**Kick-off: AC servo motor, 750 W, with incremental encoder**

Builders of packaging and assembly machines want a 750 W axis motor for our existing 200 V drive. We plan 20,000 a year, at a factory cost of 90 dollars or less.

**Ratings.** 2.39 N m continuous, 7.1 N m for 3 s, 3,000 rpm rated, 4,500 rpm maximum. The drive gives up to 200 V, 4.4 A continuous and 13.9 A peak. Rotor inertia may be 0.9 kg cm² at most, and cogging 3% of rated torque, peak to peak.

**Machine side.** 80 mm square flange; 70 H7 bore in the machine; four M6 threads on a 90 mm circle, with cap screws and 12 mm washers fitted from the motor's side. Customers' hubs are bored 19 mm for a 6 mm key, and the shaft must end 40 mm from the mounting face. The shaft carries 392 N radially, 35 mm from the mounting face, and 147 N axially, for 20,000 hours at rated speed. It may move 0.3 mm endwise.

**Room.** At most 180 mm behind the mounting face, and 4 kg. Motors stand side by side at a 90 mm pitch. Lead outlets may rise 25 mm from one face.

**Feedback.** 2,048 lines a turn. The drive reads three signal pairs: pole signals U, V and W for 0.4 s after its 5 V comes on, then A, B and index.

**Connections.** Leads of at least 250 mm, ending in the harness's four-way and nine-way 0.093 inch plugs.

**Environment.** Indoors, up to 40 °C, IP42. Holding brakes are outside this project.

**Means.** We are a general motor maker with machining, presswork, moulding, winding and assembly. Our regular suppliers cover castings, forgings, extrusions, sintered parts, weldments, springs, rubber, magnets, electronics and standard components.

## Design

**Torque from an 80 mm square**

The flange fixes the section, so torque has to come from length. I start with a rotor 34 mm across the magnets and 60 mm long. At 2.39 N m the shear on its surface is 2.39 / (2π × 0.017² × 0.06) = 22 kPa, which is reasonable without a fan. A fatter rotor would be shorter, but inertia rises with the fourth power of diameter at a given length, and the limit is 0.9 kg cm².

Eight poles keep the yoke thin. For the winding I compare coils spread over several slots with one coil on each of twelve teeth. Spread coils cross at the ends, and I would allow about 20 mm there. Single-tooth coils fit under a 9 mm end insulator. The 22 mm difference would take my 160 mm body to 182 mm, past the limit, so I choose single-tooth coils.

The slot mouth is only 2 mm, and a needle that lays 0.85 mm wire won't pass it freely. The stator sheets are therefore sheared into twelve teeth that stay joined by thin tabs. The stack is snapped apart, each tooth is wound in the open, and the ring is closed and laser welded. This gives 36 turns in layers of 14, 12 and 10. Turns lie at a 0.95 mm pitch, so the wire must hold grade 2 enamel, 0.939 mm at most. I accept that tight fit for the copper it gains.

Four coils in series give an estimated 0.59 N m/A cold. At 4,500 rpm the line voltage is 0.59 × 471 / √3 = 160 V, inside the drive's 200 V. Cold copper loss at 4.4 A is 3 × 4.4² × 0.68 = 40 W. Epoxy round the coil ends and down the slots carries that heat to the iron.

The magnets are straight blocks with a 9 mm crown radius. Magnets skewed in steps would also cut cogging, but they need more pieces and more handling, and the cost aim decides for the crown. Each 14.7 g magnet pulls outward with 0.0147 × 0.015 × 471² = 49 N at top speed. A 0.25 mm glass band holds them at about 4 MPa and leaves a running gap of 0.5 mm.

**Carrying the shaft**

The bearing centres lie 11 and 108.5 mm behind the mounting face. The 392 N load acts 46 mm ahead of the front one, so the rear reaction is 392 × 46 / 97.5 = 185 N and the front bearing sees 577 N. An outward pull of 147 N adds to 47 N of preload from the rear, and the equivalent load is about 700 N. A 6204, at 12.7 kN, then lasts (12,700 / 700)³ million turns, or about 33,000 hours at 3,000 rpm. The smaller 6004, at about 9.9 kN, would last some 16,000 hours and misses the target.

The front bearing takes thrust both ways. Its inner ring sits between a shoulder and a circlip, and its outer ring is clamped in the bracket by a steel retainer. The rear 6202 slides against a 47 N wave washer, so the shaft can grow with heat. An inward push of 147 N beats that preload, and the shaft then moves by the front bearing's own clearance.

The C45 shaft sees about 23 MPa in bending at the front bearing: 18,000 N mm on a 20 mm section. The 19 mm circlip groove sees as much; even four times that for its notch is 92 MPa, against some 250 MPa in fatigue. At peak torque the 6 mm key carries 2 × 7.1 / 0.019 = 747 N.

**A frame with corners cut away**

The M6 screws need their corners, so the body is an 80 mm square with stepped corners. Beside them the frame wall is only 2.7 mm. A cast frame 96 mm long with 1.5° of draft would lose 2.5 mm of that. An extrusion has no draft, and grooves for the tie screws come free in its section. It is sawn, bored and notched. The brackets are short and full of pockets, so they are die-cast in A380 and turned where they fit. Milling them from solid would carry the loads, but not at 20,000 a year and 90 dollars.

Four M4 tie screws pull both brackets onto the frame. The rear reaction makes 185 N × 93.5 mm = 17.3 N m at the front joint. If one screw, 75 mm from the far edge, took it all, that is 230 N against some 4 kN of preload. Heat stretches the screws and adds about 1.5 kN, past the 5.1 kN proof load of class 8.8, so they must be class 10.9.

The stator is shrunk into the frame with 0.08 mm of grip. Aluminium outgrows steel: with both at 95 °C, 74 × 75 × 11×10⁻⁶ = 0.06 mm of it is gone. A set screw in the notch behind the top tooth then takes the 7.1 N m, about 195 N.

**A disk that must not feel the shaft move**

The shortest encoder would put its disk on the motor shaft. But 2,048 lines at a radius of 17.5 mm have a pitch of 0.054 mm, and the detector wants a 0.2 mm gap. A shaft that may move 0.3 mm would drive the disk into the mask. So the encoder gets its own housing on four posts, two small preloaded bearings and a flexible coupling. That costs length, and the body still ends at 160 mm.

I buy the glass disk, the detector chip with its mask aligned, the collimated LED, the coupling and the bearings, and the encoder is built up here. A picked shim sets the gap, and the detector board shifts 0.4 mm each way under the running disk. A multiplexer on the main board sends U, V and W first, then A, B and index.

**Leads, closing and phasing**

Both leads leave the top. The power lead passes a rubber bush that a moulded hood squeezes onto its jacket. Its phase cores go to a connection ring over the coils, and its earth core passes a window to a bare pad on the rear bracket. The encoder lead leaves through a grommet in the cover, with a tie behind it against pulling.

The rotor goes into the front bracket first, and the retainer is screwed down over it. The framed stator, rear bracket and tie screws follow, then the coupling and encoder. Direct current holds the rotor on a pole while a screwdriver turns the encoder shaft to the edge of U, and the coupling is clamped. Slots in the housing trim the last 3° each way. The cover, outlets, key and plugs come last. For service, four screws free the cover; a new encoder must be phased again, and the key comes out before the rotor is drawn.

**Check against the memo**

- Flange, 70 h7 pilot, bolt circle, 19 mm shaft end and key: met. The tip is 40 mm from the mounting face, and a hub has 36 mm to sit on. The 12 mm washers have only 0.1 mm to spare beside the neck's ribs, which tolerances can use up, so the ribs must be cut back there. The washers must be slipped in from the corner, since the frame behind leaves 5.3 mm from the bolt's centre.
- Length behind the face: met, 160 mm of 180. Outlets: met, 22 mm of 25. 90 mm pitch: met for size, with an 80 mm body; cooling across the 10 mm between hot motors is to be tested.
- Mass: met, at most 3.4 kg of 4.
- Continuous and peak torque: to be tested. With hot magnets I estimate 2.43 N m at 4.4 A and 7.1 N m at 13.9 A, so the peak has no margin and the rated torque under 2%. The stack must grow before release, into the 20 mm of length still free.
- Speed: the open-circuit voltage of 160 V leaves room; running at 4,500 rpm under load is to be tested.
- Inertia: to be tested, estimated at 0.75 kg cm². Cogging: to be tested, estimated at 2.1% hot.
- Shaft loads and 20,000 hours: met for bearing fatigue; grease life is to be tested.
- End movement: to be tested, under inward thrust.
- 2,048 lines: met by the disk. Signal order and the 0.4 s: to be tested on the main board, whose multiplexer and line driver aren't in the model yet.
- 40 °C ambient: to be tested. I expect a case near 95 °C with no thermal break to the encoder, whose lead socket is rated to 105 °C. Bare hands would burn on that case, so a 25 mm hot-surface sign is stuck on top of the frame, between the label and the flange, and the fitting instructions, still to be written, must require the machine builder to guard the motor wherever people can reach it, with room left for cooling air.
- IP42: to be tested. There is no shaft seal, only a gap of 0.5 mm a side.
- Leads: met, about 320 and 290 mm against 250. The plugs fit the harness, but the power contacts' 14 A rating barely covers the 13.9 A peak.
- Cost: not costed yet; it must be, against the 90 dollars. Castings, the extruded frame, straight magnets and the encoder built here serve it.
- 20,000 a year: dies, moulds and extrusion suit it, but our capacity to wind 240,000 teeth and align the encoders has to be worked out.

The motor has no temperature sensor, so overload protection rests with the drive. The encoder screen is left open at the motor, and its noise immunity needs a test.

design.py (build123d, millimetres) builds the pieces and their assembly, and ends with product, the parts list, where each made piece names the folder of its shop programs. Its other words: bodies: what moves as one, the first standing still; joins: how the copies of a body hold; joints: a tree, each at 0 in the pose drawn; cables: drawn only; order: each copy with the way it comes from, and how far; show: about six seconds of the product at work; stands: false if it is held, hung or bolted down; mounted: what a wall, door or bench holds; in_place: wound, tied or threaded where it sits; yearly: how many are made in a year; spec: the ratings, loads, sizes and flows of such a product; drives: what moves each axis; tools: tool points with their payload. Part 1 of 2:

FILE: design.py
"""AC servo motor: 750 W, 3000 rpm, 200 V, 80 mm flange, with an incremental optical encoder.

Pieces on the axis are built with z pointing to the rear and y up. A name that ends in _AT is a distance behind the mounting face.
"""

import math

from build123d import *


# ---- Outside
SIDE, FLAT_W, BODY_L = 80, 46, 160
RIB_X, RIB_Y, FLOOR_R, RIB_R = 25.7, 36.3, 39.7, 1  # the stepped corners let M6 cap screws reach the flange
NECK_FLOOR_R = 38.8  # behind each mounting hole the floor leaves room for a 12 mm washer
FLANGE_T, FLANGE_R = 8, 5
BOLT_CIRCLE, BOLT_HOLE = 90, 7  # mounting face: 4 x M6 on PCD 90
PILOT_D, PILOT_H = 70, 3  # pilot 70 h7
RECESS_D, RECESS_STEP_D, RECESS_STEP, SHAFT_HOLE = 63, 53, 1, 21
FRAME_AT, REAR_AT, GASKET_AT = 15, 111, 118
LABEL_AT, LABEL_L, LABEL_W, LABEL_T, LABEL_R = 63, 28, 42, 0.2, 1
SIGN_AT, SIGN_W = 45, 25  # the hot-surface sign: its base, and the length of a side
LEAD_IN, SMALL_LEAD_IN, PLAY, SHRINK = 0.5, 0.3, 0.03, 0.04  # chamfers of seats; a slip fit's play and a press fit's grip, on the diameter
DRAFT, DRAFT_IN, DRAFT_PLASTIC, CAST_R = 1.5, 3, 1, 1
CLEAR = {2: 2.4, 3: 3.4, 4: 4.5}  # clearance holes by thread
TAP_DRILL = {2: 1.6, 3: 2.5, 4: 3.3}

# ---- Frame and brackets
STATOR_D, FRAME_FRONT_BORE, SPIGOT_L, SPIGOT_BORE, SPIGOT_PLAY = 74, 73, 3, 68, 0.04  # both spigots H7/g7
FRAME_L, REAR_T, WEB_T = REAR_AT - FRAME_AT, GASKET_AT - REAR_AT, 3
SCREW_X, SCREW_Y = 18, 35  # each face has a tie screw behind one edge and a cover screw behind the other
TIE_L, TIE_SEAT_D, TIE_SEAT_DEPTH, TIE_THREAD, TIE_DRILLED = 105, 7.5, 4.3, 7.5, 10.5
TIE_GROOVE_W, TIE_SHANK_D, TIE_ROLLED, TIE_HEAD = 4.6, 3.55, 14, (7, 4, 3)  # head: diameter, height and key, as ISO 4762 M4
FRAME_RELIEF_W, FRAME_RELIEF_DEPTH = 0.9, 0.3
DOWEL, DOWEL_D, DOWEL_L, DOWEL_IN, DOWEL_DRILL, DOWEL_HOLE, DOWEL_DEPTH = (-12.5, -37.3), 2, 8, 5, 1.8, 2.1, 4
FRONT_BEARING, REAR_BEARING = (20, 47, 14, 28.6), (15, 35, 11, 21.4)  # 6204, 6202: bore, outside, width, inner ring
FRONT_BEARING_AT, REAR_BEARING_AT, SEAT_PLAY, BEARING_GRIP = 4, 103, 0.02, 0.01
FRONT_BEARING_END, RETAINER_NIP = FRONT_BEARING_AT + FRONT_BEARING[2], 0.15  # the outer ring stands proud of its boss, so that the retainer clamps it
FRONT_BOSS_AT = FRONT_BEARING_END - RETAINER_NIP
FRONT_LIP_D, FRONT_WALL, FRONT_BOSS_D, POCKET_FLOOR, POCKET_ARC, CORE_OUT_D = 41, 2.3, 53, 2.5, 64, 4.5
RETAINER_D, RETAINER_T, RETAINER_CIRCLE, RETAINER_ANGLE, RETAINER_THREAD, RETAINER_DRILLED = 66, 2.5, 56, 27, 7, 9.5
REAR_BOSS_D, REAR_LIP_D = 42, 27
WAVE_GAP, WAVE_FREE, WAVE_T, WAVE_PROUD, WAVE_D, WAVE_BORE = 1, 1.8, 0.4, 0.3, 34.5, 28  # 47 N of preload
POST_CIRCLE, POST_D, POST_H, POST_THREAD, POST_DRILLED, POST_LEAD_IN = 63, 7, 22, 6, 8.5, 0.3
EARTH_R, EARTH_ANGLE, EARTH_BOSS_D, EARTH_BOSS_H, EARTH_PAD_D, EARTH_PAD_H = 27.5, 180, 9, 3, 10, 1  # the pad, under the encoder cover, is milled and left bare
WINDOW, WINDOW_L, WINDOW_W = (-1, 25.8), 9.5, 5  # the earth core comes through the rear bracket here, lug first
LUG_T, LUG_L, LUG_BARREL_D, LUG_BARREL_L, LUG_ANGLE = 0.8, 14, 3.6, 7, 45
WASHER_D, WASHER_BORE, WASHER_T, WASHER_TEETH = 8, 4.3, 0.5, 8  # DIN 6797 A, M4; the lug's eye is the same size
SPRING_WASHER_D, SPRING_WASHER_T = 9, 0.5  # DIN 137, M4, pressed flat

# ---- Stator: 12 teeth, star
TEETH, STACK_AT, STACK_L, SHEET_T, STATOR_BORE = 12, 32, 60, 0.5, 35.5
TOOTH_W, SHOE_BACK, YOKE_FLAT, SLOT_MOUTH, SLOT_R = 5.8, 18.8, 32.7, 2, 0.55
PEG_CIRCLE, PEG_D, PEG_L, WELD_GROOVE_R = 68, 2, 3, 0.5
DIMPLE_CIRCLES, DIMPLE_D, DIMPLE_H, DIMPLE_GRIP = (45, 58), 1.6, 0.25, 0.02  # two interlocks make each tooth's sheets one block in the die
TONGUE_R, TONGUE_H, PARTING_TAB, PARTING_W = 35.1, 0.6, 0.3, 0.02  # the teeth part in the yoke, along a vee that keys each to the next
STATOR_GRIP, BACK_NOTCH_W, BACK_NOTCH_DEPTH = 0.08, 3.2, 1.2  # the winder holds each tooth by the notch in its back
LOCK_AT, LOCK_SCREW_L = STACK_AT + STACK_L / 2, 4  # a set screw in the top notch takes the torque when the hot frame loses its grip
TOOTH_ANGLE, SHEETS, STACK_END = 360 / TEETH, round(STACK_L / SHEET_T), STACK_AT + STACK_L
LINER_T, LINER_TIP, LINER_OVER, FLAP_END, FLAP_GAP = 0.2, 0.3, 2, 30.5, 0.06  # the liner laps both end insulators; its flap shuts the slot and parts the phases
INSULATOR_D, INSULATOR_W, INSULATOR_H, GUARD_T, GUARD_W, GUARD_H = 71, 17, 9, 1.05, 7.6, 7.5
SADDLE_WALL, LEAD_GROOVE_W, LEAD_JOG, JOG_ANGLE = 1.5, 1.3, 0.6, 20  # the start lead steps aside into a groove, out of the way of the upper layers
WIRE_D, ENAMEL = 0.85, 0.01  # the enamel is drawn thinner than it is, so that the turns stay apart
WIRE_PITCH, LAYER_RISE = 0.95, 0.3  # grade 2 wire is 0.939 over the enamel at most; layers nest in the slot, and ride higher where they cross at the ends
WIRE_ROOM, LAYER_PITCH = WIRE_PITCH / 2, WIRE_PITCH * math.cos(math.radians(30))
LAYERS = (range(0, 14), range(12, 0, -1), range(1, 11))  # places of the 36 turns, counted from the yoke: 0.59 N m/A and 0.68 ohm a phase
RING_AT, RING_T, RING_BORE, RING_HOLE, LEAD_PROUD = STACK_END + INSULATOR_H, 1.6, 43, 1.2, 0.8
FIRST_COIL, PHASE_HOLE = 0, 1.5
PHASE_PADS = {"U": (31.5, 8), "V": (31.5, 33), "W": (32.5, 44)}  # radius, angle
POTTING_H, POTTING_COVER, POTTING_BORE = 8.9, 1.6, 42  # the resin covers the coil ends, and the ring with its joints

# ---- Rotor: 8 poles
SHAFT_D, SHAFT_OUT, COLLAR_D, CORE_SEAT_D, NECK_D, STUB_D, STUB_END = 19, 40, 25, 22, 20, 6, 121.5  # shaft end 19 x 40 as IEC 60072-1, ground to h6
SHOULDER_OUT = PILOT_H + 1  # a hub that is pushed home, with its chamfer over the low shoulder, stays clear of the pilot
CENTRE_D, RELIEF_W, RELIEF_DEPTH = 3.5, 1.3, 0.2
CENTRE_DEPTH = CENTRE_D / 2 / math.tan(math.radians(30))
KEY_W, KEY_L, KEYWAY_W, KEYWAY_DEPTH = 6, 25, 5.97, 3.5  # parallel key DIN 6885, 6 x 6, in a keyway 6 P9
CIRCLIP_GROOVE_D, CIRCLIP_GROOVE_W, CIRCLIP_T = 19, 1.3, 1.2  # DIN 471, 20 x 1.2
FLAT_DEPTH, FLAT_L = 0.5, 5
POLES, CORE_D, CORE_FLANGE_D, CORE_FLANGE_T, GLUE = 8, 27, 33, 1.5, 0.03
MAGNET_T, MAGNET_W, CROWN_R = 3.5, 9.8, 9  # crowned magnets keep the cogging to about 2% of the rated torque, peak to peak
COMB_T, FINGER_L, FINGER_RADII, FINGER_PLAY = 1.5, 3, (14.2, 16.2), 0.03  # a comb at each end spaces the magnets
BAND_T, PUTTY_D, PUTTY_H = 0.25, 3, 1.2
CORE_AT, CORE_END = STACK_AT - COMB_T - CORE_FLANGE_T, STACK_END + COMB_T
CROWN_CENTRE = CORE_D / 2 + MAGNET_T - CROWN_R

# ---- Encoder: 2048 lines
COUPLING_AT, COUPLING_D, COUPLING_L, SET_SCREW_Z, SET_SCREW_L = 115.5, 16, 14, 4, 5
CLAMP_X, CLAMP_Z, CLAMP_SEAT, CLAMP_SLIT = 5.2, 11.3, 2, 0.6  # the coupling's rear hub clamps the round encoder shaft at any angle
HOUSING_AT = GASKET_AT + POST_H
HOUSING_PLATE_D, HOUSING_PILOT_D, HOUSING_PILOT_L, HOUSING_RIM_BORE = 59, 57, 2, 45
EAR_SPAN, EAR_W, EAR_T, EAR_R, PHASING = 70.5, 11, 3, 3.5, 3.4  # slots in the ears trim the phasing by 3 degrees each way, 12 electrical
HUB_D, HUB_L, HUB_LIP_D, HUB_LIP_T, DECK_H, NOSE_D, NOSE_H = 18, 9.2, 10.5, 1.5, 4, 17, 2.2
DECK_AT, DECK_PLAY, LOCK_RING_L = HOUSING_AT + DECK_H, 0.2, 3
ENCODER_BEARING, PRELOAD_BEARING = (6, 13, 5, 8.2), (5, 14, 5, 7.4)  # a 686, clamped, and a 605 that slides; their balls run 9 apart
PRELOAD_FREE, PRELOAD_T, PRELOAD_D, PRELOAD_BORE = 1.5, 0.15, 13.8, 11  # wave washer: 10 N between the outer rings
ENCODER_BEARING_END = DECK_AT + NOSE_H - HUB_LIP_T
ENCODER_BEARING_AT = ENCODER_BEARING_END - ENCODER_BEARING[2]
PRELOAD_BEARING_END = ENCODER_BEARING_AT - LOCK_RING_L - WAVE_GAP
PRELOAD_BEARING_AT = PRELOAD_BEARING_END - PRELOAD_BEARING[2]
ENCODER_SHAFT_AT, DISK_SEAT_D, SPINDLE_D, SPINDLE_L, DRIVER_SLOT = 124, 8, 4, 6, 1
JOURNAL_D, FRONT_JOURNAL_D = ENCODER_BEARING[0] + BEARING_GRIP / 2, PRELOAD_BEARING[0] + BEARING_GRIP / 2
ECLIP_GROOVE_D, ECLIP_GROOVE_W, ECLIP_D, ECLIP_T = 4, 0.8, 9, 0.7  # DIN 6799, size 4
TRACK_R, DISK_D, DISK_BORE, DISK_T = 17.5, 40, 4.4, 1  # the disk's bore leaves room to centre its track
SPACER_D, SPACER_BORE, SPACER_T = 9, 4.1, 1
DETECTOR_R, DETECTOR_W, DETECTOR_EDGE, DETECTOR_T, DETECTOR_SCREWS = 22.5, 34, -9.2, 1, ((-8, -12.3), (8, -12.3))
ALIGN_HOLE, NUT_D, NUT_H, NUT_SPIGOT, NUT_HOLE = 2.8, 4.35, 1.2, 2.8, 3  # screwed from the front, the detector shifts 0.4 each way under the running disk
CHIP_W, CHIP_T, MASK_T = 5, 1.2, 0.5
OPTICAL_GAP, SHIM_T = 0.2, 0.5  # the shim under the disk is picked from 0.1 to 0.9, to hold the gap within 0.03
DISK_AT = DECK_AT + DETECTOR_T + CHIP_T + MASK_T + OPTICAL_GAP
STRIP_NETS = ["+5V", "A", "B", "Z", "U", "V", "W", "GND"]
STRIP_R, STRIP_ANGLE, STRIP_PINS, STRIP_PITCH, STRIP_HOLE = 21, -58, len(STRIP_NETS), 1.27, 0.65
DUST_RING_AT, DUST_RING_BORE, DUST_WALL, DUST_RING_H = HOUSING_AT + EAR_T, 46, 1.5, 8
BOARD_CIRCLE, BOARD_SCREW_ANGLE, BOARD_BOSS_D, ARM_W = 51, 30, 4.8, 10
LED_D, LED_L, LED_FLANGE_D, LED_FLANGE_T = 4.7, 5.3, 5.4, 0.3  # TO-46 can; its beam of 4 blurs the lines by 0.01 across the gap, a fifth of their pitch
LED_BOSS_D, LED_BOSS_UNDER, LED_BOSS_OVER, LED_PITCH, LED_HOLE = 7.3, 2.4, 3, 12.7, 0.8
BOARD_AT, BOARD_D, BOARD_T, BOARD_BORE, BOARD_LED_HOLE = DUST_RING_AT + DUST_RING_H, 56.5, 1.6, 6, 7.9
SOCKET_Y, SOCKET, SIGNAL_PITCH = 20, (13.25, 4.05, 4.25), 1.25  # JST GH, 8 ways

# ---- Cover, outlets and leads
GASKET_T, GASKET_SQUEEZE, GASKET_BORE, GASKET_WEB = 1, 0.15, 72.4, 3.2
COVER_AT = GASKET_AT + GASKET_T - GASKET_SQUEEZE
COVER_L, COVER_WALL, COVER_DRAFT, COVER_R, COVER_EDGE_R = BODY_L - COVER_AT, 2.5, 1, 2, 1
RECESS_DEPTH, RECESS_R, COLUMN_R, COLUMN_MOUTH = 7, 4.5, 5, 5.2
POWER_AT, POWER_D, SIGNAL_AT, SIGNAL_D, NOTCH_W = 109, 8, 123.5, 6.5, 9
HOOD_W, HOOD_R, HOOD_BLOCK_H, HOOD_NECK_D, HOOD_H = 17, 3, 6, 16, 13
HOOD_SCREW_X, HOOD_SCREW_AT, HOOD_EAR_W, HOOD_EAR_T = 12, 107.5, 8, 3.5
BUSH_D, BUSH_H, BUSH_FLANGE_W, BUSH_FLANGE_T, BUSH_SQUEEZE = 11.6, 22, 13.5, 2.5, 0.6
BUSH_CONE_D, HOOD_CONE_D, HOOD_BORE, CONE_ANGLE = 13.2, 12.4, 11.4, 6  # a gland: the hood's screws draw its cone over the bush, and squeeze the rubber by a quarter onto the jacket
JACKET_STOP, SLEEVE_D, SLEEVE_BORE, SLEEVE_L = 1.5, 8.8, 5, 7  # below the jacket the bush lines the notch
GROMMET_D, GROMMET_LIP, GROMMET_NECK_D, GROMMET_TIP_D, GROMMET_H = 12, 1.5, 10.5, 9, 12
GROMMET_WAIST, GROMMET_SQUEEZE, JACKET_GRIP = COVER_WALL + 0.1, 0.5, 0.3
TIE_W, TIE_T, TIE_HEIGHT, TIE_ANGLE, LEAD_TIE_W = 3.6, 1.2, 15, 145, 2.5
CORE_WIRE_D, SIGNAL_WIRE_D, SHRINK_SLEEVE = 1.8, 1, 1.5
PLUG_PITCH, PLUG_BODY_L, PLUG_NOSE_L, PLUG_WALL, CONTACT_D, CONTACT_IN, PIN_D = 5.03, 19, 14, 1.2, 3.2, 5, 2.36  # pin-and-socket series of 0.093 inch


# ---- Sketches and patterns that several pieces share
def polar(radius, angle):
    return radius * math.cos(math.radians(angle)), radius * math.sin(math.radians(angle))


def slope(length, angle):
    return length * math.tan(math.radians(angle))


def pinwheel(x, y):
    return [(x, y), (-y, x), (-x, -y), (y, -x)]


def circle_of(diameter, count, first):
    return [polar(diameter / 2, first + k * 360 / count) for k in range(count)]


TIE_SCREWS, COVER_SCREWS = pinwheel(-SCREW_X, SCREW_Y), pinwheel(SCREW_X, SCREW_Y)
BOLT_HOLES, POSTS = circle_of(BOLT_CIRCLE, 4, 45), circle_of(POST_CIRCLE, 4, 45)
RETAINER_SCREWS, BOARD_SCREWS = circle_of(RETAINER_CIRCLE, 4, RETAINER_ANGLE), circle_of(BOARD_CIRCLE, 3, BOARD_SCREW_ANGLE)
PEGS, WELD_GROOVES = circle_of(PEG_CIRCLE, TEETH, 0), circle_of(STATOR_D, TEETH, TOOTH_ANGLE / 2)
DIMPLES = [place for circle in DIMPLE_CIRCLES for place in circle_of(circle, TEETH, 0)]
EARTH, LED = polar(EARTH_R, EARTH_ANGLE), (0, -TRACK_R)
LED_HOLES = [(side * LED_PITCH / 2, -TRACK_R) for side in (-1, 1)]
STRIP = Rot(0, 0, STRIP_ANGLE) * Pos(STRIP_R, 0)
STRIP_HOLES = [tuple((STRIP * Pos(0, (k - (STRIP_PINS - 1) / 2) * STRIP_PITCH)).position)[:2] for k in range(STRIP_PINS)]


def half_section(*points):
    """Corners as (radius, z), to be revolved about the axis."""
    with BuildSketch(Plane.XZ) as sketch:
        Polygon(*points, align=None)
    return sketch.sketch


def discs(z, diameter, places=((0, 0),)):
    with BuildSketch(Plane.XY.offset(z)) as sketch:
        with Locations(*places):
            Circle(diameter / 2)
    return sketch.sketch


def annulus(z, outside, inside):
    with BuildSketch(Plane.XY.offset(z)) as sketch:
        Circle(outside / 2)
        Circle(inside / 2, mode=Mode.SUBTRACT)
    return sketch.sketch


def ribbed_outline(z, floor=FLOOR_R):
    with BuildSketch(Plane.XY.offset(z)) as sketch:
        Circle(floor)
        for turn in (0, 90):
            Rectangle(SIDE, FLAT_W, rotation=turn)
            Rectangle(2 * RIB_Y, 2 * RIB_X, rotation=turn)
        fillet(sketch.vertices(), RIB_R)
    return sketch.sketch


def plain_outline(z):
    with BuildSketch(Plane.XY.offset(z)) as sketch:
        Circle(FLOOR_R)
        for turn in (0, 90):
            Rectangle(SIDE, FLAT_W, rotation=turn)
        fillet(sketch.vertices(), COVER_R)
    return sketch.sketch


def drafted(sketch, height, angle):
    """Rises from the sketch along z, and narrows as it does."""
    with BuildPart() as prism:
        extrude(sketch, height, dir=(0, 0, 1))
        draft(prism.faces().filter_by(Axis.Z, reverse=True), Plane.XY.offset(sketch.center().Z), angle)
    return prism.part


def frame_section(bore):
    """The extrusion: the tie screws lie in grooves that are open to the bore."""
    with BuildSketch() as sketch:
        add(ribbed_outline(0))
        Circle(bore / 2, mode=Mode.SUBTRACT)
        for x, y in TIE_SCREWS:
            SlotCenterPoint((x / 2, y / 2), (x, y), TIE_GROOVE_W, mode=Mode.SUBTRACT)
    return sketch.sketch


def u_shape(plane, width, length):
    """Round about the plane's origin, and straight from there along its x."""
    with BuildSketch(plane) as sketch:
        Rectangle(length, width, align=(Align.MIN, Align.CENTER))
        Circle(width / 2)
    return sketch.sketch


# ---- Housing
def make_front_bracket():
    pilot, seat, spigot = PILOT_D / 2, (FRONT_BEARING[1] + SEAT_PLAY) / 2, (FRAME_FRONT_BORE - SPIGOT_PLAY) / 2
    with BuildPart() as bracket:
        with BuildSketch(Plane.XY.offset(FLANGE_T)):
            RectangleRounded(SIDE, SIDE, FLANGE_R)
        extrude(amount=-FLANGE_T, taper=DRAFT)
        add(drafted(ribbed_outline(FLANGE_T, NECK_FLOOR_R), FRAME_AT - FLANGE_T, DRAFT))
        revolve(half_section((RECESS_STEP_D / 2, 0), (RECESS_STEP_D / 2, -RECESS_STEP), (RECESS_D / 2, -RECESS_STEP), (RECESS_D / 2, -PILOT_H),
                             (pilot - LEAD_IN, -PILOT_H), (pilot, LEAD_IN - PILOT_H), (pilot, 0)))
        revolve(half_section((0, FRAME_AT), (spigot, FRAME_AT), (spigot, FRONT_BOSS_AT - LEAD_IN), (spigot - LEAD_IN, FRONT_BOSS_AT), (0, FRONT_BOSS_AT)))
        revolve(half_section((0, 0), (SHAFT_HOLE / 2, 0), (SHAFT_HOLE / 2, FRONT_WALL), (FRONT_LIP_D / 2, FRONT_WALL), (FRONT_LIP_D / 2, FRONT_BEARING_AT),
                             (seat, FRONT_BEARING_AT), (seat, FRONT_BOSS_AT - LEAD_IN), (seat + LEAD_IN, FRONT_BOSS_AT), (0, FRONT_BOSS_AT)), mode=Mode.SUBTRACT)
        add(front_pockets(FRONT_BOSS_AT), mode=Mode.SUBTRACT)
        add(front_core_outs(FRAME_AT), mode=Mode.SUBTRACT)
        extrude(discs(0, BOLT_HOLE, BOLT_HOLES), FLANGE_T, mode=Mode.SUBTRACT)
        extrude(discs(FRAME_AT, DOWEL_HOLE, [DOWEL]), -DOWEL_DEPTH, mode=Mode.SUBTRACT)
        for size, places, top, thread, drilled in ((4, TIE_SCREWS, FRAME_AT, TIE_THREAD, TIE_DRILLED), (3, RETAINER_SCREWS, FRONT_BOSS_AT, RETAINER_THREAD, RETAINER_DRILLED)):
            extrude(discs(top, size, places), -thread, mode=Mode.SUBTRACT)
            extrude(discs(top, TAP_DRILL[size], places), -drilled, mode=Mode.SUBTRACT)
    return bracket.part


def front_pockets(top):
    """Four pockets round the bearing boss; the ribs between them take the retainer's screws."""
    radius, width = (SPIGOT_BORE + FRONT_BOSS_D) / 4, (SPIGOT_BORE - FRONT_BOSS_D) / 2 + 2 * slope(top - FRONT_BOSS_AT, DRAFT)
    with BuildPart() as pockets:
        with BuildSketch(Plane.XY.offset(top)):
            for middle in range(RETAINER_ANGLE + 45, 360, 90):
                SlotArc(Edge.make_circle(radius, start_angle=middle - POCKET_ARC / 2, end_angle=middle + POCKET_ARC / 2), width)
        extrude(amount=top - POCKET_FLOOR, dir=(0, 0, -1), taper=DRAFT)
        fillet(pockets.edges().group_by(Axis.Z)[0], CAST_R)
    return pockets.part


def front_core_outs(top):
    """Blind holes that even out the wall where no tie screw does."""
    with BuildPart() as holes:
        extrude(discs(top, CORE_OUT_D + 2 * slope(top - FRAME_AT, DRAFT_IN), COVER_SCREWS), POCKET_FLOOR - top, taper=DRAFT_IN)
    return holes.part


def make_frame():
    bore, front, shoulder = STATOR_D / 2, FRAME_FRONT_BORE / 2, STACK_AT - FRAME_AT
    with BuildPart() as frame:
        extrude(frame_section(FRAME_FRONT_BORE), FRAME_L)
        revolve(half_section((0, shoulder), (bore, shoulder), (bore, FRAME_L - LEAD_IN), (bore + LEAD_IN, FRAME_L), (0, FRAME_L)), mode=Mode.SUBTRACT)
        revolve(half_section((0, 0), (front + LEAD_IN, 0), (front, LEAD_IN), (0, LEAD_IN)), mode=Mode.SUBTRACT)
        extrude(discs(shoulder, STATOR_D + 2 * FRAME_RELIEF_DEPTH), FRAME_RELIEF_W, mode=Mode.SUBTRACT)
        top = Plane((0, SIDE / 2, POWER_AT - FRAME_AT), x_dir=(0, 0, 1), z_dir=(0, -1, 0))
        extrude(u_shape(top, NOTCH_W, NOTCH_W), SIDE / 8, mode=Mode.SUBTRACT)
        with BuildSketch(top):
            with Locations(*[(HOOD_SCREW_AT - POWER_AT, side * HOOD_SCREW_X) for side in (-1, 1)], (LOCK_AT - POWER_AT, 0)):
                Circle(3 / 2)
        extrude(amount=SIDE / 8, mode=Mode.SUBTRACT)
        for z, inward in ((0, 1), (FRAME_L, -1)):
            extrude(discs(z, DOWEL_D - SEAT_PLAY, [DOWEL]), inward * (DOWEL_IN + LEAD_IN), mode=Mode.SUBTRACT)
            extrude(discs(z, DOWEL_DRILL, [DOWEL]), inward * (DOWEL_IN + 1), mode=Mode.SUBTRACT)
    return frame.part


def rear_openings():
    """The notch for the power bush, which the frame's notch completes, and the window for the earth core."""
    with BuildPart() as openings:
        extrude(notch_outline(Plane((0, SIDE / 2 + 1, POWER_AT - REAR_AT), x_dir=(1, 0, 0), z_dir=(0, -1, 0)), NOTCH_W), NOTCH_W)
        with BuildSketch(Plane.XY.offset(REAR_T)):
            with Locations(WINDOW):
                SlotOverall(WINDOW_L, WINDOW_W)
        extrude(amount=-WEB_T - CAST_R, taper=-DRAFT_IN)
    return openings.part


def make_rear_bracket():
    spigot, seat, floor, mouth = (STATOR_D - SPIGOT_PLAY) / 2, (REAR_BEARING[1] + SEAT_PLAY) / 2, REAR_T - WEB_T, REAR_BEARING_AT - REAR_AT
    boss, top = REAR_BOSS_D / 2, REAR_T + POST_H
    with BuildPart() as bracket:
        extrude(plain_outline(REAR_T), -REAR_T, taper=DRAFT)
        revolve(half_section((0, 0), (spigot, 0), (spigot, LEAD_IN - SPIGOT_L), (spigot - LEAD_IN, -SPIGOT_L), (0, -SPIGOT_L)))
        extrude(discs(-SPIGOT_L, SPIGOT_BORE), floor + SPIGOT_L, taper=DRAFT_IN, mode=Mode.SUBTRACT)
        extrude(discs(floor, 2 * boss), mouth - floor, taper=DRAFT_IN)
        fillet(bracket.edges().filter_by(GeomType.CIRCLE).filter_by(lambda edge: abs(edge.center().Z - floor) < 0.01), CAST_R)
        extrude(discs(REAR_T - 1, EARTH_BOSS_D, [EARTH]), 1 - WEB_T - EARTH_BOSS_H, taper=DRAFT_IN)
        extrude(discs(REAR_T, EARTH_PAD_D, [EARTH]), EARTH_PAD_H, taper=DRAFT_IN)
        extrude(discs(REAR_T, POST_D + 2 * slope(POST_H, DRAFT), POSTS), POST_H, taper=DRAFT)
        fillet(bracket.edges().filter_by(GeomType.CIRCLE).filter_by(lambda edge: edge.is_closed and abs(edge.center().Z - REAR_T) < 0.01), CAST_R / 2)
        revolve(half_section((0, mouth), (seat + LEAD_IN, mouth), (seat, mouth + LEAD_IN), (seat, floor), (REAR_LIP_D / 2, floor), (REAR_LIP_D / 2, REAR_T), (0, REAR_T)), mode=Mode.SUBTRACT)
        extrude(discs(top, HOUSING_PILOT_D), -HOUSING_PILOT_L - LEAD_IN, mode=Mode.SUBTRACT)
        extrude(discs(top, HOUSING_PILOT_D + 2 * POST_LEAD_IN), -POST_LEAD_IN, taper=45, mode=Mode.SUBTRACT)
        add(rear_openings(), mode=Mode.SUBTRACT)
        for size, places in ((CLEAR[4], TIE_SCREWS), (3, COVER_SCREWS), (DOWEL_HOLE, [DOWEL]), (4, [EARTH])):
            extrude(discs(0, size, places), REAR_T + EARTH_PAD_H, mode=Mode.SUBTRACT)
        extrude(discs(REAR_T, TIE_SEAT_D, TIE_SCREWS), -TIE_SEAT_DEPTH, mode=Mode.SUBTRACT)
        extrude(discs(top, 3, POSTS), -POST_THREAD, mode=Mode.SUBTRACT)
        extrude(discs(top, TAP_DRILL[3], POSTS), -POST_DRILLED, mode=Mode.SUBTRACT)
    return bracket.part


def make_tie_screw():
    with BuildPart() as screw:
        add(make_screw(TIE_SHANK_D, TIE_L - TIE_ROLLED, *TIE_HEAD, point=False))
        extrude(discs(-TIE_L, 4), TIE_ROLLED)
    return screw.part


def make_bearing_retainer():
    with BuildPart() as retainer:
        extrude(annulus(0, RETAINER_D, FRONT_LIP_D), RETAINER_T)
        extrude(discs(0, CLEAR[3], RETAINER_SCREWS), RETAINER_T, mode=Mode.SUBTRACT)
    return retainer.part


def screw_pockets(z, radius):
    """A round corner about each cover screw, open toward the nearest corner of the cover."""
    with BuildSketch(Plane.XY.offset(z)) as sketch:
        with PolarLocations(0, 4):
            with Locations((SCREW_X - radius, SCREW_Y - radius)):
                RectangleRounded(FLAT_W / 2, FLAT_W / 2, radius, align=Align.MIN)
    return sketch.sketch


def cover_room():
    """The hollow of the encoder cover, round its four screw columns."""
    depth = COVER_L - COVER_WALL
    with BuildPart() as room:
        with BuildSketch(mode=Mode.PRIVATE) as mouth:
            Circle(FLOOR_R - COVER_WALL)
            for turn in (0, 90):
                Rectangle(SIDE - 2 * COVER_WALL, FLAT_W - 2 * COVER_WALL, rotation=turn)
            with Locations(*COVER_SCREWS):
                Circle(COLUMN_R, mode=Mode.SUBTRACT)
            fillet(mouth.vertices(), COVER_R)
        add(drafted(mouth.sketch, depth, DRAFT))
        fillet(room.edges().group_by(Axis.Z)[-1], CAST_R / 2)
        extrude(screw_pockets(depth, RECESS_R + COVER_WALL + LEAD_IN), -RECESS_DEPTH - LEAD_IN, taper=DRAFT_IN, mode=Mode.SUBTRACT)
    return room.part


def notch_outline(plane, width):
    """Round about the plane's origin, and opening with its draft toward the plane's -y."""
    with BuildSketch(plane) as sketch:
        Circle(width / 2)
        Trapezoid(width + 2 * slope(NOTCH_W, DRAFT_IN), NOTCH_W, 90 - DRAFT_IN, align=(Align.CENTER, Align.MAX))
    return sketch.sketch


def cover_notch():
    """Takes the encoder grommet."""
    with BuildPart() as notch:
        extrude(notch_outline(Plane((0, SIDE / 2 + 1, SIGNAL_AT - COVER_AT), x_dir=(1, 0, 0), z_dir=(0, -1, 0)), NOTCH_W), COVER_WALL + 2)
    return notch.part


def make_encoder_cover():
    seat = COVER_L - RECESS_DEPTH
    with BuildPart() as cover:
        extrude(plain_outline(0), COVER_L, taper=COVER_DRAFT)
        fillet(cover.edges().group_by(Axis.Z)[-1], COVER_EDGE_R)
        add(cover_room(), mode=Mode.SUBTRACT)
        extrude(screw_pockets(COVER_L, RECESS_R), -RECESS_DEPTH, taper=DRAFT_IN, mode=Mode.SUBTRACT)
        with Locations(*COVER_SCREWS):
            Cone(COLUMN_MOUTH / 2, CLEAR[3] / 2, seat, align=(Align.CENTER, Align.CENTER, Align.MIN), mode=Mode.SUBTRACT)
        add(cover_notch(), mode=Mode.SUBTRACT)
    return cover.part


def make_cover_gasket():
    with BuildPart() as gasket:
        with BuildSketch():
            add(plain_outline(0))
            Circle(GASKET_BORE / 2, mode=Mode.SUBTRACT)
            with Locations(*COVER_SCREWS):
                Circle(CLEAR[3] / 2 + GASKET_WEB)
                Circle(CLEAR[3] / 2, mode=Mode.SUBTRACT)
        extrude(amount=GASKET_T)
    return gasket.part


def make_label():
    with BuildPart() as label:
        with BuildSketch():
            RectangleRounded(LABEL_W, LABEL_L, LABEL_R)
        extrude(amount=LABEL_T)
    return label.part


def make_warning_sign():
    """A triangle that points to the flange."""
    with BuildPart() as sign:
        with BuildSketch() as sketch:
            Polygon((-SIGN_W / 2, 0), (SIGN_W / 2, 0), (0, slope(SIGN_W / 2, 60)), align=None)
            fillet(sketch.vertices(), LABEL_R)
        extrude(amount=LABEL_T)
    return sign.part


# ---- Stator
def slot_corners():
    """The wall of the slot that lies along x, from one shoe's tip round to the other's."""
    half, flank = TOOTH_ANGLE / 2, TOOTH_W / 2
    tip = slope(SHOE_BACK, half) - SLOT_MOUTH / 2 / math.cos(math.radians(half))
    side = [Vector(x, y).rotate(Axis.Z, -half) for x, y in ((SHOE_BACK, tip), (SHOE_BACK, flank), (YOKE_FLAT, flank))]
    return [*[(p.X, p.Y) for p in side], (YOKE_FLAT / math.cos(math.radians(half)), 0), *[(p.X, -p.Y) for p in reversed(side)]]


def slot_outline():
    """One slot with its mouth, which runs out into the bore."""
    inside = STATOR_BORE / 2 - SLOT_MOUTH / 2
    with BuildSketch() as sketch:
        Polygon((inside, -SLOT_MOUTH / 2), *slot_corners(), (inside, SLOT_MOUTH / 2), align=None)
        fillet(sketch.vertices().filter_by(lambda v: abs(v.Y) > SLOT_MOUTH / 2 + 0.1 or v.X > YOKE_FLAT), SLOT_R)
    return sketch.sketch


def parting_corners():
    """The cut from the slot along x out toward the weld groove. A tab is left, which holds the ring until it is stacked."""
    return [(YOKE_FLAT, 0), (TONGUE_R - TONGUE_H, 0), (TONGUE_R, TONGUE_H), (TONGUE_R + TONGUE_H, 0), (STATOR_D / 2 - WELD_GROOVE_R - PARTING_TAB, 0)]


def lamination_outline():
    with BuildSketch() as sketch:
        Circle((STATOR_D + STATOR_GRIP) / 2)
        with PolarLocations(STATOR_D / 2, TEETH):
            Rectangle(2 * BACK_NOTCH_DEPTH, BACK_NOTCH_W, mode=Mode.SUBTRACT)
        add(discs(0, 2 * WELD_GROOVE_R, WELD_GROOVES), mode=Mode.SUBTRACT)
    return sketch.sketch


def make_lamination():
    """Twelve teeth, sheared apart in the yoke and pushed back flush."""
    with BuildSketch() as parting:
        Polygon(*parting_corners(), *[(x, y - PARTING_W) for x, y in reversed(parting_corners())], align=None)
    with BuildPart() as lamination:
        with BuildSketch():
            add(lamination_outline())
            Circle(STATOR_BORE / 2, mode=Mode.SUBTRACT)
            with PolarLocations(0, TEETH, TOOTH_ANGLE / 2):
                add(slot_outline(), mode=Mode.SUBTRACT)
                add(parting.sketch, mode=Mode.SUBTRACT)
            add(discs(0, PEG_D, PEGS), mode=Mode.SUBTRACT)
        extrude(amount=SHEET_T)
        extrude(discs(SHEET_T, DIMPLE_D + DIMPLE_GRIP, DIMPLES), DIMPLE_H)
        extrude(discs(0, DIMPLE_D, DIMPLES), DIMPLE_H, mode=Mode.SUBTRACT)
    return lamination.part


def liner_corners():
    """The middle of the film on one side of the tooth along x: the flap down the middle of the slot, then under the shoe, along the flank and along the yoke."""
    shoe, yoke, flank, half = SHOE_BACK + LINER_T / 2, YOKE_FLAT - LINER_T / 2, (TOOTH_W + LINER_T) / 2, TOOTH_ANGLE / 2
    aside = (FLAP_GAP + LINER_T) / 2 / math.cos(math.radians(half))
    return [(FLAP_END, slope(FLAP_END, half) - aside), (shoe, slope(shoe, half) - aside), (shoe, flank), (yoke, flank), (yoke, slope(yoke, half) - LINER_TIP)]


def make_slot_liner():
    """The flap is held open for winding, and springs back over the coil."""
    with BuildPart() as liner:
        with BuildSketch(Plane.XY.offset(-LINER_OVER)):
            with BuildLine():
                FilletPolyline(*liner_corners(), radius=SLOT_R - LINER_T / 2)
            trace(line_width=LINER_T)
        extrude(amount=STACK_L + 2 * LINER_OVER, dir=(0, 0, 1))
    return liner.part


def make_end_insulator():
    """Carries the tooth's outline on inside the liners' ends: the wire runs over its saddle, between the wall on the yoke and the guard on the shoe."""
    straight = LINER_OVER + LINER_T
    with BuildPart() as insulator:
        with BuildSketch():
            Circle(INSULATOR_D / 2)
            with Locations((YOKE_FLAT, 0)):
                Rectangle(INSULATOR_W, INSULATOR_W, align=(Align.MIN, Align.CENTER), mode=Mode.INTERSECT)
        extrude(amount=INSULATOR_H, taper=DRAFT_PLASTIC)
        with BuildSketch(Plane.XY.offset(LINER_OVER)):
            with Locations((YOKE_FLAT, wire_place(0, 0, -1).Y)):
                SlotCenterToCenter(2 * (LEAD_JOG - WIRE_ROOM), LEAD_GROOVE_W)
        extrude(amount=INSULATOR_H, taper=-DRAFT_PLASTIC, mode=Mode.SUBTRACT)
        extrude(u_shape(Plane((SHOE_BACK - GUARD_T / 2, 0, straight), x_dir=(0, 0, -1), z_dir=(1, 0, 0)), TOOTH_W, straight), YOKE_FLAT - SHOE_BACK + GUARD_T)
        with BuildSketch():
            with Locations((SHOE_BACK - GUARD_T / 2, 0)):
                Rectangle(GUARD_T, GUARD_W)
        extrude(amount=GUARD_H, taper=DRAFT_PLASTIC)
        with BuildSketch(Plane.XY.offset(LINER_OVER + TOOTH_W / 2 - SADDLE_WALL)):  # the hollow evens out the saddle's wall, and clears the last sheet's dimples
            with Locations(((SHOE_BACK + YOKE_FLAT) / 2, 0)):
                SlotOverall(YOKE_FLAT - SHOE_BACK - SADDLE_WALL, TOOTH_W - 2 * SADDLE_WALL)
        extrude(amount=-INSULATOR_H, taper=-DRAFT_PLASTIC, mode=Mode.SUBTRACT)
        split(bisect_by=Plane.XY, keep=Keep.TOP)
        extrude(discs(0, PEG_D + 2 * SHRINK, PEGS[:1]), -PEG_L)
    return insulator.part


def wire_place(layer, place, side):
    """Where a turn lies beside the tooth along x; the middle layer lies in the grooves of the first."""
    return Vector(YOKE_FLAT - LINER_T - WIRE_ROOM - (place - layer % 2 / 2) * WIRE_PITCH, side * (TOOTH_W / 2 + LINER_T + WIRE_ROOM + layer * LAYER_PITCH))


def coil_legs():
    """Layer and position of each straight run in winding order; a layer's last turn climbs onto the next layer."""
    legs = []
    for layer, places in enumerate(LAYERS):
        if layer:
            legs[-1] = (layer, wire_place(layer, places.start - places.step, 1))
        legs += [(layer, wire_place(layer, place, side)) for place in places for side in (-1, 1)]
    return legs


LEAD_TIP = STACK_L + INSULATOR_H + RING_T + LEAD_PROUD
COIL_LEADS = [coil_legs()[0][1] + (LEAD_JOG, 0), coil_legs()[-1][1]]
COIL_ANGLES = [FIRST_COIL + k * TOOTH_ANGLE for k in range(TEETH)]
COIL_PADS = [[tuple(lead.rotate(Axis.Z, angle))[:2] for lead in COIL_LEADS] for angle in COIL_ANGLES]


def coil_path():
    """The middle of the wire, from the tip of the start lead to the tip of the finish lead."""
    legs, foot = coil_legs(), STACK_L + LINER_OVER
    jog = LEAD_JOG / slope(1, JOG_ANGLE / 2)
    with BuildLine() as wire:
        lead = Line(COIL_LEADS[0] + (0, 0, LEAD_TIP), COIL_LEADS[0] + (0, 0, foot + jog))
        start = legs[0][1] + (0, 0, foot)
        bend = TangentArc(lead @ 1, (lead @ 1 + start) / 2, tangent=lead % 1)
        TangentArc(bend @ 1, start, tangent=bend % 1)
        for k, ((lower, here), (upper, there)) in enumerate(zip(legs, legs[1:])):
            out = LINER_OVER + LAYER_RISE * (lower + upper) / 2
            end = Vector(0, 0, STACK_L + out if k % 2 else -out)
            Line(start, here + end)
            start = there + end
            TangentArc(here + end, start, tangent=(0, 0, 1 if k % 2 else -1))
        Line(start, COIL_LEADS[1] + (0, 0, LEAD_TIP))
    return wire.wire()


def make_coil():
    with BuildPart() as coil:
        with BuildSketch(Plane(COIL_LEADS[0] + (0, 0, LEAD_TIP))):
            Circle(WIRE_D / 2 + ENAMEL)
        sweep(path=coil_path(), clean=False)
    return coil.part


def make_connection_ring():
    with BuildPart() as ring:
        extrude(annulus(0, INSULATOR_D, RING_BORE), RING_T)
        extrude(discs(0, RING_HOLE, [pad for pair in COIL_PADS for pad in pair]), RING_T, mode=Mode.SUBTRACT)
        extrude(discs(0, PHASE_HOLE, [polar(*pad) for pad in PHASE_PADS.values()]), RING_T, mode=Mode.SUBTRACT)
    return ring.part


def coil_room():
    """What one tooth takes of the resin, with its coil and the flaps beside it."""
    mid, outer = STACK_L / 2, YOKE_FLAT + LEAD_JOG
    with BuildPart() as room:
        for layer in range(len(LAYERS)):
            inner = min((leg for level, leg in coil_legs() if level == layer), key=lambda leg: leg.X)
            start = inner.X - WIRE_ROOM if layer else SHOE_BACK - GUARD_T
            with BuildSketch(Plane.YZ.offset(start)):
                with Locations((0, mid)):
                    SlotCenterToCenter(STACK_L + 2 * (LINER_OVER + layer * LAYER_RISE), 2 * (abs(inner.Y) + WIRE_ROOM), rotation=90)
            extrude(amount=outer - start)
        with Locations(Pos(0, 0, mid) * Rot(0, 0, TOOTH_ANGLE / 2)):
            Box(math.hypot(*liner_corners()[0]), 2 * LINER_T + FLAP_GAP, STACK_L + 2 * LINER_OVER, align=(Align.MIN, Align.CENTER, Align.CENTER))
        extrude(discs(mid, RING_HOLE, COIL_LEADS), LEAD_TIP - mid)
    return room.part


def make_potting():
    """Epoxy round the coil ends, down the slots and over the connection ring; what runs between the turns isn't drawn"""
    ring = STACK_L + INSULATOR_H
    with BuildPart() as potting:
        for start, end, lining in ((-POTTING_H, -LINER_OVER, 0), (-LINER_OVER, STACK_L + LINER_OVER, LINER_T), (STACK_L + LINER_OVER, ring, 0)):
            with BuildSketch(Plane.XY.offset(start)):
                RegularPolygon(YOKE_FLAT - lining, TEETH, major_radius=False, rotation=TOOTH_ANGLE / 2)
                RegularPolygon(SHOE_BACK + LINER_T, TEETH, major_radius=False, rotation=TOOTH_ANGLE / 2, mode=Mode.SUBTRACT)
            extrude(amount=end - start)
        extrude(annulus(ring, RING_BORE, POTTING_BORE), RING_T)
        extrude(annulus(ring + RING_T, INSULATOR_D, POTTING_BORE), POTTING_COVER)
        room = coil_room()
        with PolarLocations(0, TEETH):
            add(room, mode=Mode.SUBTRACT)
        extrude(discs(ring + RING_T, CORE_WIRE_D, [polar(*pad) for pad in PHASE_PADS.values()]), POTTING_COVER, mode=Mode.SUBTRACT)
    return potting.part


# ---- Rotor
def shaft_steps():
    """Diameter and end of each step, from the tip; the third figure says whether it is ground."""
    return [(SHAFT_D, -SHOULDER_OUT, True), (FRONT_BEARING[0] + BEARING_GRIP, FRONT_BEARING_END, True), (COLLAR_D, CORE_AT, False), (CORE_SEAT_D + SHRINK, CORE_END, True),
            (NECK_D, REAR_BEARING_AT, False), (REAR_BEARING[0] + BEARING_GRIP, REAR_BEARING_AT + REAR_BEARING[2], True), (STUB_D - PLAY, STUB_END, False)]


def shaft_grooves():
    """Floor diameter, start and width: the circlip's groove, and the wheel's reliefs at four shoulders."""
    return [(CIRCLIP_GROOVE_D, FRONT_BEARING_AT - CIRCLIP_GROOVE_W, CIRCLIP_GROOVE_W),
            (SHAFT_D - 2 * RELIEF_DEPTH, -SHOULDER_OUT - RELIEF_W, RELIEF_W), (FRONT_BEARING[0] - 2 * RELIEF_DEPTH, FRONT_BEARING_END - RELIEF_W, RELIEF_W),
            (CORE_SEAT_D - 2 * RELIEF_DEPTH, CORE_AT, RELIEF_W), (REAR_BEARING[0] - 2 * RELIEF_DEPTH, REAR_BEARING_AT, RELIEF_W)]


def shaft_outline():
    """Corners from tip to stub, with a lead-in where each step faces its end of the shaft."""
    steps, corners, start = shaft_steps(), [], -SHAFT_OUT
    collar = [d for d, _, _ in steps].index(COLLAR_D)
    for k, (d, end, _) in enumerate(steps):
        lead_in = SMALL_LEAD_IN if start == -SHOULDER_OUT else LEAD_IN  # the low shoulder behind the shaft end keeps a land
        corners += [(d / 2 - lead_in, start), (d / 2, start + lead_in)] if k < collar else [(d / 2, start)]
        corners += [(d / 2, end - LEAD_IN), (d / 2 - LEAD_IN, end)] if k > collar else [(d / 2, end)]
        start = end
    return corners


def make_shaft():
    with BuildPart() as shaft:
        revolve(half_section((0, CENTRE_DEPTH - SHAFT_OUT), (CENTRE_D / 2, -SHAFT_OUT), *shaft_outline(), (CENTRE_D / 4, STUB_END), (0, STUB_END - CENTRE_DEPTH / 2)))
        for floor, start, width in shaft_grooves():
            extrude(annulus(start, COLLAR_D + 1, floor), width, mode=Mode.SUBTRACT)
        keyway = Plane((0, SHAFT_D / 2 - KEYWAY_DEPTH, KEY_L - KEY_W / 2 - SHAFT_OUT), x_dir=(0, 0, -1), z_dir=(0, 1, 0))
        extrude(u_shape(keyway, KEYWAY_W, KEY_L), KEY_W, mode=Mode.SUBTRACT)
        with Locations((0, STUB_D / 2 - FLAT_DEPTH, STUB_END)):
            Box(STUB_D, STUB_D, FLAT_L, align=(Align.CENTER, Align.MIN, Align.MAX), mode=Mode.SUBTRACT)
    return shaft.part


def make_key():
    with BuildPart() as key:
        extrude(u_shape(Plane.XY, KEY_W, KEY_L - KEY_W / 2), KEY_W)
        chamfer(key.edges().group_by(Axis.Z)[-1], RELIEF_DEPTH)
    return key.part


def make_rotor_core():
    bore, seat, length = CORE_SEAT_D / 2, CORE_D / 2 - GLUE, CORE_END - CORE_AT
    with BuildPart() as core:
        revolve(half_section((bore + LEAD_IN, 0), (CORE_FLANGE_D / 2, 0), (CORE_FLANGE_D / 2, CORE_FLANGE_T), (seat, CORE_FLANGE_T),
                             (seat, length - LEAD_IN), (seat - LEAD_IN, length), (bore, length), (bore, LEAD_IN)))
    return core.part


def make_magnet():
    with BuildPart() as magnet:
        with BuildSketch():
            with Locations((CROWN_CENTRE, 0)):
                Circle(CROWN_R)
            Rectangle(CORE_D, MAGNET_W, align=(Align.MIN, Align.CENTER), mode=Mode.INTERSECT)
            Circle(CORE_D / 2, mode=Mode.SUBTRACT)
        extrude(amount=STACK_L)
        chamfer(magnet.edges().filter_by(GeomType.CIRCLE).group_by(SortBy.RADIUS)[-1], SMALL_LEAD_IN)
    return magnet.part


def make_magnet_comb():
    """A ring with a finger between each two magnets."""
    with BuildPart() as comb:
        extrude(annulus(0, CORE_FLANGE_D, CORE_D), -COMB_T)
        with BuildSketch():
            add(annulus(0, 2 * FINGER_RADII[1], 2 * FINGER_RADII[0]))
            with PolarLocations(0, POLES):
                Rectangle(CORE_D, MAGNET_W + 2 * FINGER_PLAY, align=(Align.MIN, Align.CENTER), mode=Mode.SUBTRACT)
        extrude(amount=FINGER_L)
        chamfer(comb.faces().group_by(Axis.Z)[-1].edges().filter_by(GeomType.LINE), SMALL_LEAD_IN)
    return comb.part


def make_magnet_band():
    """Wound under tension, it lies on the crowns and runs straight between them."""
    with BuildPart() as band:
        with BuildSketch():
            for radius, mode in ((CROWN_R + BAND_T, Mode.ADD), (CROWN_R, Mode.SUBTRACT)):
                with BuildSketch(mode=mode):
                    RegularPolygon(CROWN_CENTRE, POLES)
                    offset(amount=radius)
        extrude(amount=STACK_L)
    return band.part


def make_balance_putty():
    with BuildPart() as putty:
        Cylinder(PUTTY_D / 2, PUTTY_H, align=(Align.CENTER, Align.CENTER, Align.MIN))
        fillet(putty.edges().group_by(Axis.Z)[-1], PUTTY_H - RELIEF_DEPTH)
    return putty.part


# ---- Encoder
def housing_outline(z):
    with BuildSketch(Plane.XY.offset(z)) as sketch:
        Circle(HOUSING_PLATE_D / 2)
        for turn in (45, -45):
            RectangleRounded(EAR_SPAN, EAR_W, EAR_R, rotation=turn)
        fillet(sketch.vertices().filter_by(lambda v: math.hypot(v.X, v.Y) < POST_CIRCLE / 2), CAST_R)
    return sketch.sketch


def housing_bore():
    """Corners from the hub's mouth to the nose: the sliding bearing's seat, the clamped bearing's seat and its lip."""
    wide, seat, edge = (PRELOAD_BEARING[1] + SEAT_PLAY / 2) / 2, ENCODER_BEARING[1] / 2, SMALL_LEAD_IN
    step, lip = ENCODER_BEARING_AT - LOCK_RING_L - HOUSING_AT, ENCODER_BEARING_END - HOUSING_AT
    return [(wide + edge, -HUB_L), (wide, edge - HUB_L), (wide, step - edge), (seat, step + edge), (seat, lip), (HUB_LIP_D / 2, lip), (HUB_LIP_D / 2, DECK_H + NOSE_H)]

def make_encoder_housing():
    pilot, deck, edge, nose = (HOUSING_PILOT_D - PLAY) / 2, (DUST_RING_BORE - DECK_PLAY) / 2, SMALL_LEAD_IN, DECK_H + NOSE_H
    with BuildPart() as housing:
        extrude(housing_outline(EAR_T), -EAR_T, taper=DRAFT_IN)
        revolve(half_section((0, -HUB_L), (HUB_D / 2, -HUB_L), (HUB_D / 2, -HOUSING_PILOT_L), (pilot - edge, -HOUSING_PILOT_L), (pilot, edge - HOUSING_PILOT_L),
                             (pilot, EAR_T), (deck, EAR_T), (deck, DECK_H - edge), (deck - edge, DECK_H), (NOSE_D / 2, DECK_H), (NOSE_D / 2, nose), (0, nose)))
        add(housing_pocket(-HOUSING_PILOT_L), mode=Mode.SUBTRACT)
        revolve(half_section((0, -HUB_L), *housing_bore(), (0, nose)), mode=Mode.SUBTRACT)
        for size, places in ((2, BOARD_SCREWS), (ALIGN_HOLE, DETECTOR_SCREWS)):
            extrude(discs(-HOUSING_PILOT_L, size, places), HOUSING_PILOT_L + DECK_H, mode=Mode.SUBTRACT)
        with BuildSketch():
            with PolarLocations(POST_CIRCLE / 2, len(POSTS), 45):
                SlotCenterToCenter(PHASING, CLEAR[3], rotation=90)
        extrude(amount=EAR_T, mode=Mode.SUBTRACT)
    return housing.part


def housing_pocket(mouth):
    """The cored ring between the encoder housing's hub and its rim."""
    floor = DECK_H - WEB_T
    lean = slope(floor - mouth, 2 * DRAFT_IN)
    with BuildPart() as pocket:
        revolve(half_section((HUB_D / 2 + 1.5 - lean, mouth), (HOUSING_RIM_BORE / 2 + lean, mouth), (HOUSING_RIM_BORE / 2, floor), (HUB_D / 2 + 1.5, floor)))
        fillet(pocket.edges().filter_by(GeomType.CIRCLE).group_by(Axis.Z)[-1], CAST_R)
    return pocket.part


def encoder_shaft_outline():
    end, front, journal, spindle, edge = (PRELOAD_BEARING[0] - PLAY) / 2, FRONT_JOURNAL_D / 2, JOURNAL_D / 2, SPINDLE_D / 2, SMALL_LEAD_IN
    groove, step, shoulder, seat = (z - ENCODER_SHAFT_AT for z in (PRELOAD_BEARING_AT - ECLIP_GROOVE_W / 2, PRELOAD_BEARING_END, ENCODER_BEARING_END, DISK_AT - SHIM_T))
    return [(end - edge, 0), (end, edge), (end, groove - edge), (front, groove + edge), (front, step), (journal - edge / 3, step), (journal, step + edge), (journal, shoulder),
            (DISK_SEAT_D / 2, shoulder), (DISK_SEAT_D / 2, seat), (spindle, seat), (spindle, seat + SPINDLE_L - edge), (spindle - edge, seat + SPINDLE_L)]


def make_encoder_shaft():
    """A screwdriver turns it by its slot, through the main board, while the coupling's clamp is open."""
    outline = encoder_shaft_outline()
    with BuildPart() as shaft:
        revolve(half_section((0, 0), *outline, (0, outline[-1][1])))
        extrude(annulus(PRELOAD_BEARING_AT - ENCODER_SHAFT_AT, DISK_SEAT_D, ECLIP_GROOVE_D), -ECLIP_GROOVE_W, mode=Mode.SUBTRACT)
        with Locations((0, 0, outline[-1][1])):
            Box(DISK_SEAT_D, DRIVER_SLOT, DRIVER_SLOT, align=(Align.CENTER, Align.CENTER, Align.MAX), mode=Mode.SUBTRACT)
    return shaft.part


def make_bearing_ring():
    outside, edge = (ENCODER_BEARING[1] + SHRINK) / 2, SMALL_LEAD_IN
    with BuildPart() as ring:
        revolve(half_section((HUB_LIP_D / 2, 0), (outside, 0), (outside, LOCK_RING_L - edge), (outside - edge, LOCK_RING_L), (HUB_LIP_D / 2, LOCK_RING_L)))
    return ring.part


def make_code_disk():
    with BuildPart() as disk:
        extrude(annulus(0, DISK_D, DISK_BORE), DISK_T)
    return disk.part


def make_disk_spacer():
    with BuildPart() as spacer:
        extrude(annulus(0, SPACER_D, SPACER_BORE), SPACER_T)
    return spacer.part


def make_gap_shim():
    with BuildPart() as shim:
        extrude(annulus(0, DISK_SEAT_D, SPACER_BORE), SHIM_T)
    return shim.part


def make_push_on_ring():
    grip, strip, rise = SPINDLE_D / 2 - 0.02, 0.25, 0.7
    with BuildPart() as ring:
        revolve(half_section((grip, rise), (grip + 1, 0), (SPACER_D / 2, 0), (SPACER_D / 2, strip), (grip + 1.1, strip), (grip, rise + strip)))
    return ring.part


def detector_outline():
    with BuildSketch() as sketch:
        Circle(DETECTOR_R)
        with Locations((0, DETECTOR_EDGE)):
            Rectangle(DETECTOR_W, DETECTOR_R, align=(Align.CENTER, Align.MAX), mode=Mode.INTERSECT)
    return sketch.sketch


def make_detector_board():
    with BuildPart() as board:
        extrude(detector_outline(), DETECTOR_T)
        extrude(discs(0, NUT_HOLE, DETECTOR_SCREWS), DETECTOR_T, mode=Mode.SUBTRACT)
    return board.part


def make_detector_nut():
    with BuildPart() as nut:
        extrude(annulus(0, NUT_D, 2), NUT_H)
        extrude(annulus(0, NUT_SPIGOT, 2), DECK_PLAY - DETECTOR_T)
    return nut.part


def make_tile(thickness):
    """The detector chip, and the slit mask on its window."""
    with BuildPart() as tile:
        Box(CHIP_W, CHIP_W, thickness, align=(Align.CENTER, Align.CENTER, Align.MIN))
    return tile.part


def make_pin_strip():
    with BuildPart() as strip:
        Box(1.6, STRIP_PINS * STRIP_PITCH, 1, align=(Align.CENTER, Align.CENTER, Align.MIN))
        with GridLocations(0, STRIP_PITCH, 1, STRIP_PINS):
            Cylinder(0.25, BOARD_AT + BOARD_T + LEAD_PROUD - DECK_AT - DETECTOR_T, align=(Align.CENTER, Align.CENTER, Align.MIN))
    return strip.part


def make_dust_ring():
    bore, lean = DUST_RING_BORE / 2, slope(DUST_RING_H, DRAFT_PLASTIC)
    with BuildPart() as ring:
        extrude(discs(0, DUST_RING_BORE + 2 * DUST_WALL), DUST_RING_H, taper=DRAFT_PLASTIC)
        extrude(discs(0, BOARD_BOSS_D, BOARD_SCREWS), DUST_RING_H, taper=DRAFT_PLASTIC)
        revolve(half_section((0, 0), (bore, 0), (bore - lean, DUST_RING_H), (0, DUST_RING_H)), mode=Mode.SUBTRACT)
        arm = Plane((*LED, DUST_RING_H), x_dir=(0, -1, 0), z_dir=(0, 0, -1))
        extrude(u_shape(arm, ARM_W, bore - TRACK_R + LEAD_IN), DUST_WALL)
        extrude(discs(DUST_RING_H - LED_BOSS_UNDER, LED_BOSS_D, [LED]), LED_BOSS_UNDER + LED_BOSS_OVER)
        extrude(discs(0, LED_D, [LED]), DUST_RING_H + LED_BOSS_OVER, mode=Mode.SUBTRACT)
        extrude(discs(0, CLEAR[2], BOARD_SCREWS), DUST_RING_H, mode=Mode.SUBTRACT)
    return ring.part


def make_emitter():
    """A point source behind a collimating lens; it shines toward -z, with its leads bent over into the main board."""
    with BuildPart() as led:
        Cylinder(LED_D / 2, LED_L - 1, align=(Align.CENTER, Align.CENTER, Align.MAX))
        Cylinder(2, LED_L, align=(Align.CENTER, Align.CENTER, Align.MAX))
        fillet(led.edges().group_by(Axis.Z)[0], 0.95)
        Cylinder(LED_FLANGE_D / 2, LED_FLANGE_T, align=(Align.CENTER, Align.CENTER, Align.MIN))
        for side in (-1, 1):
            with BuildLine(Plane.XZ):
                FilletPolyline((side * 1.27, 0), (side * 1.27, 2), (side * LED_PITCH / 2, 2), (side * LED_PITCH / 2, -LED_BOSS_OVER - LEAD_IN), radius=0.8)
            with BuildSketch(Plane((side * 1.27, 0, 0))):
                Circle(0.25)
            sweep()
    return led.part


def make_main_board():
    with BuildPart() as board:
        extrude(annulus(0, BOARD_D, BOARD_BORE), BOARD_T)
        for size, places in ((CLEAR[2], BOARD_SCREWS), (BOARD_LED_HOLE, [LED]), (LED_HOLE, LED_HOLES), (STRIP_HOLE, STRIP_HOLES)):
            extrude(discs(0, size, places), BOARD_T, mode=Mode.SUBTRACT)
    return board.part


def socket_mouth(y):
    """Keyed by its narrower top."""
    width, _, height = SOCKET
    with BuildSketch(Plane((0, y, 0), x_dir=(1, 0, 0), z_dir=(0, -1, 0))) as sketch:
        with Locations((0, height / 2)):
            Trapezoid(width - 2, height - 1.2, 80)
    return sketch.sketch


def make_lead_socket():
    with BuildPart() as socket:
        Box(*SOCKET, align=(Align.CENTER, Align.CENTER, Align.MIN))
        extrude(socket_mouth(SOCKET[1] / 2), SOCKET[1] - 1, mode=Mode.SUBTRACT)
    return socket.part


def make_lead_plug():
    with BuildPart() as plug:
        extrude(socket_mouth(SOCKET[1] / 2 + 2), SOCKET[1] + 1)
    return plug.part
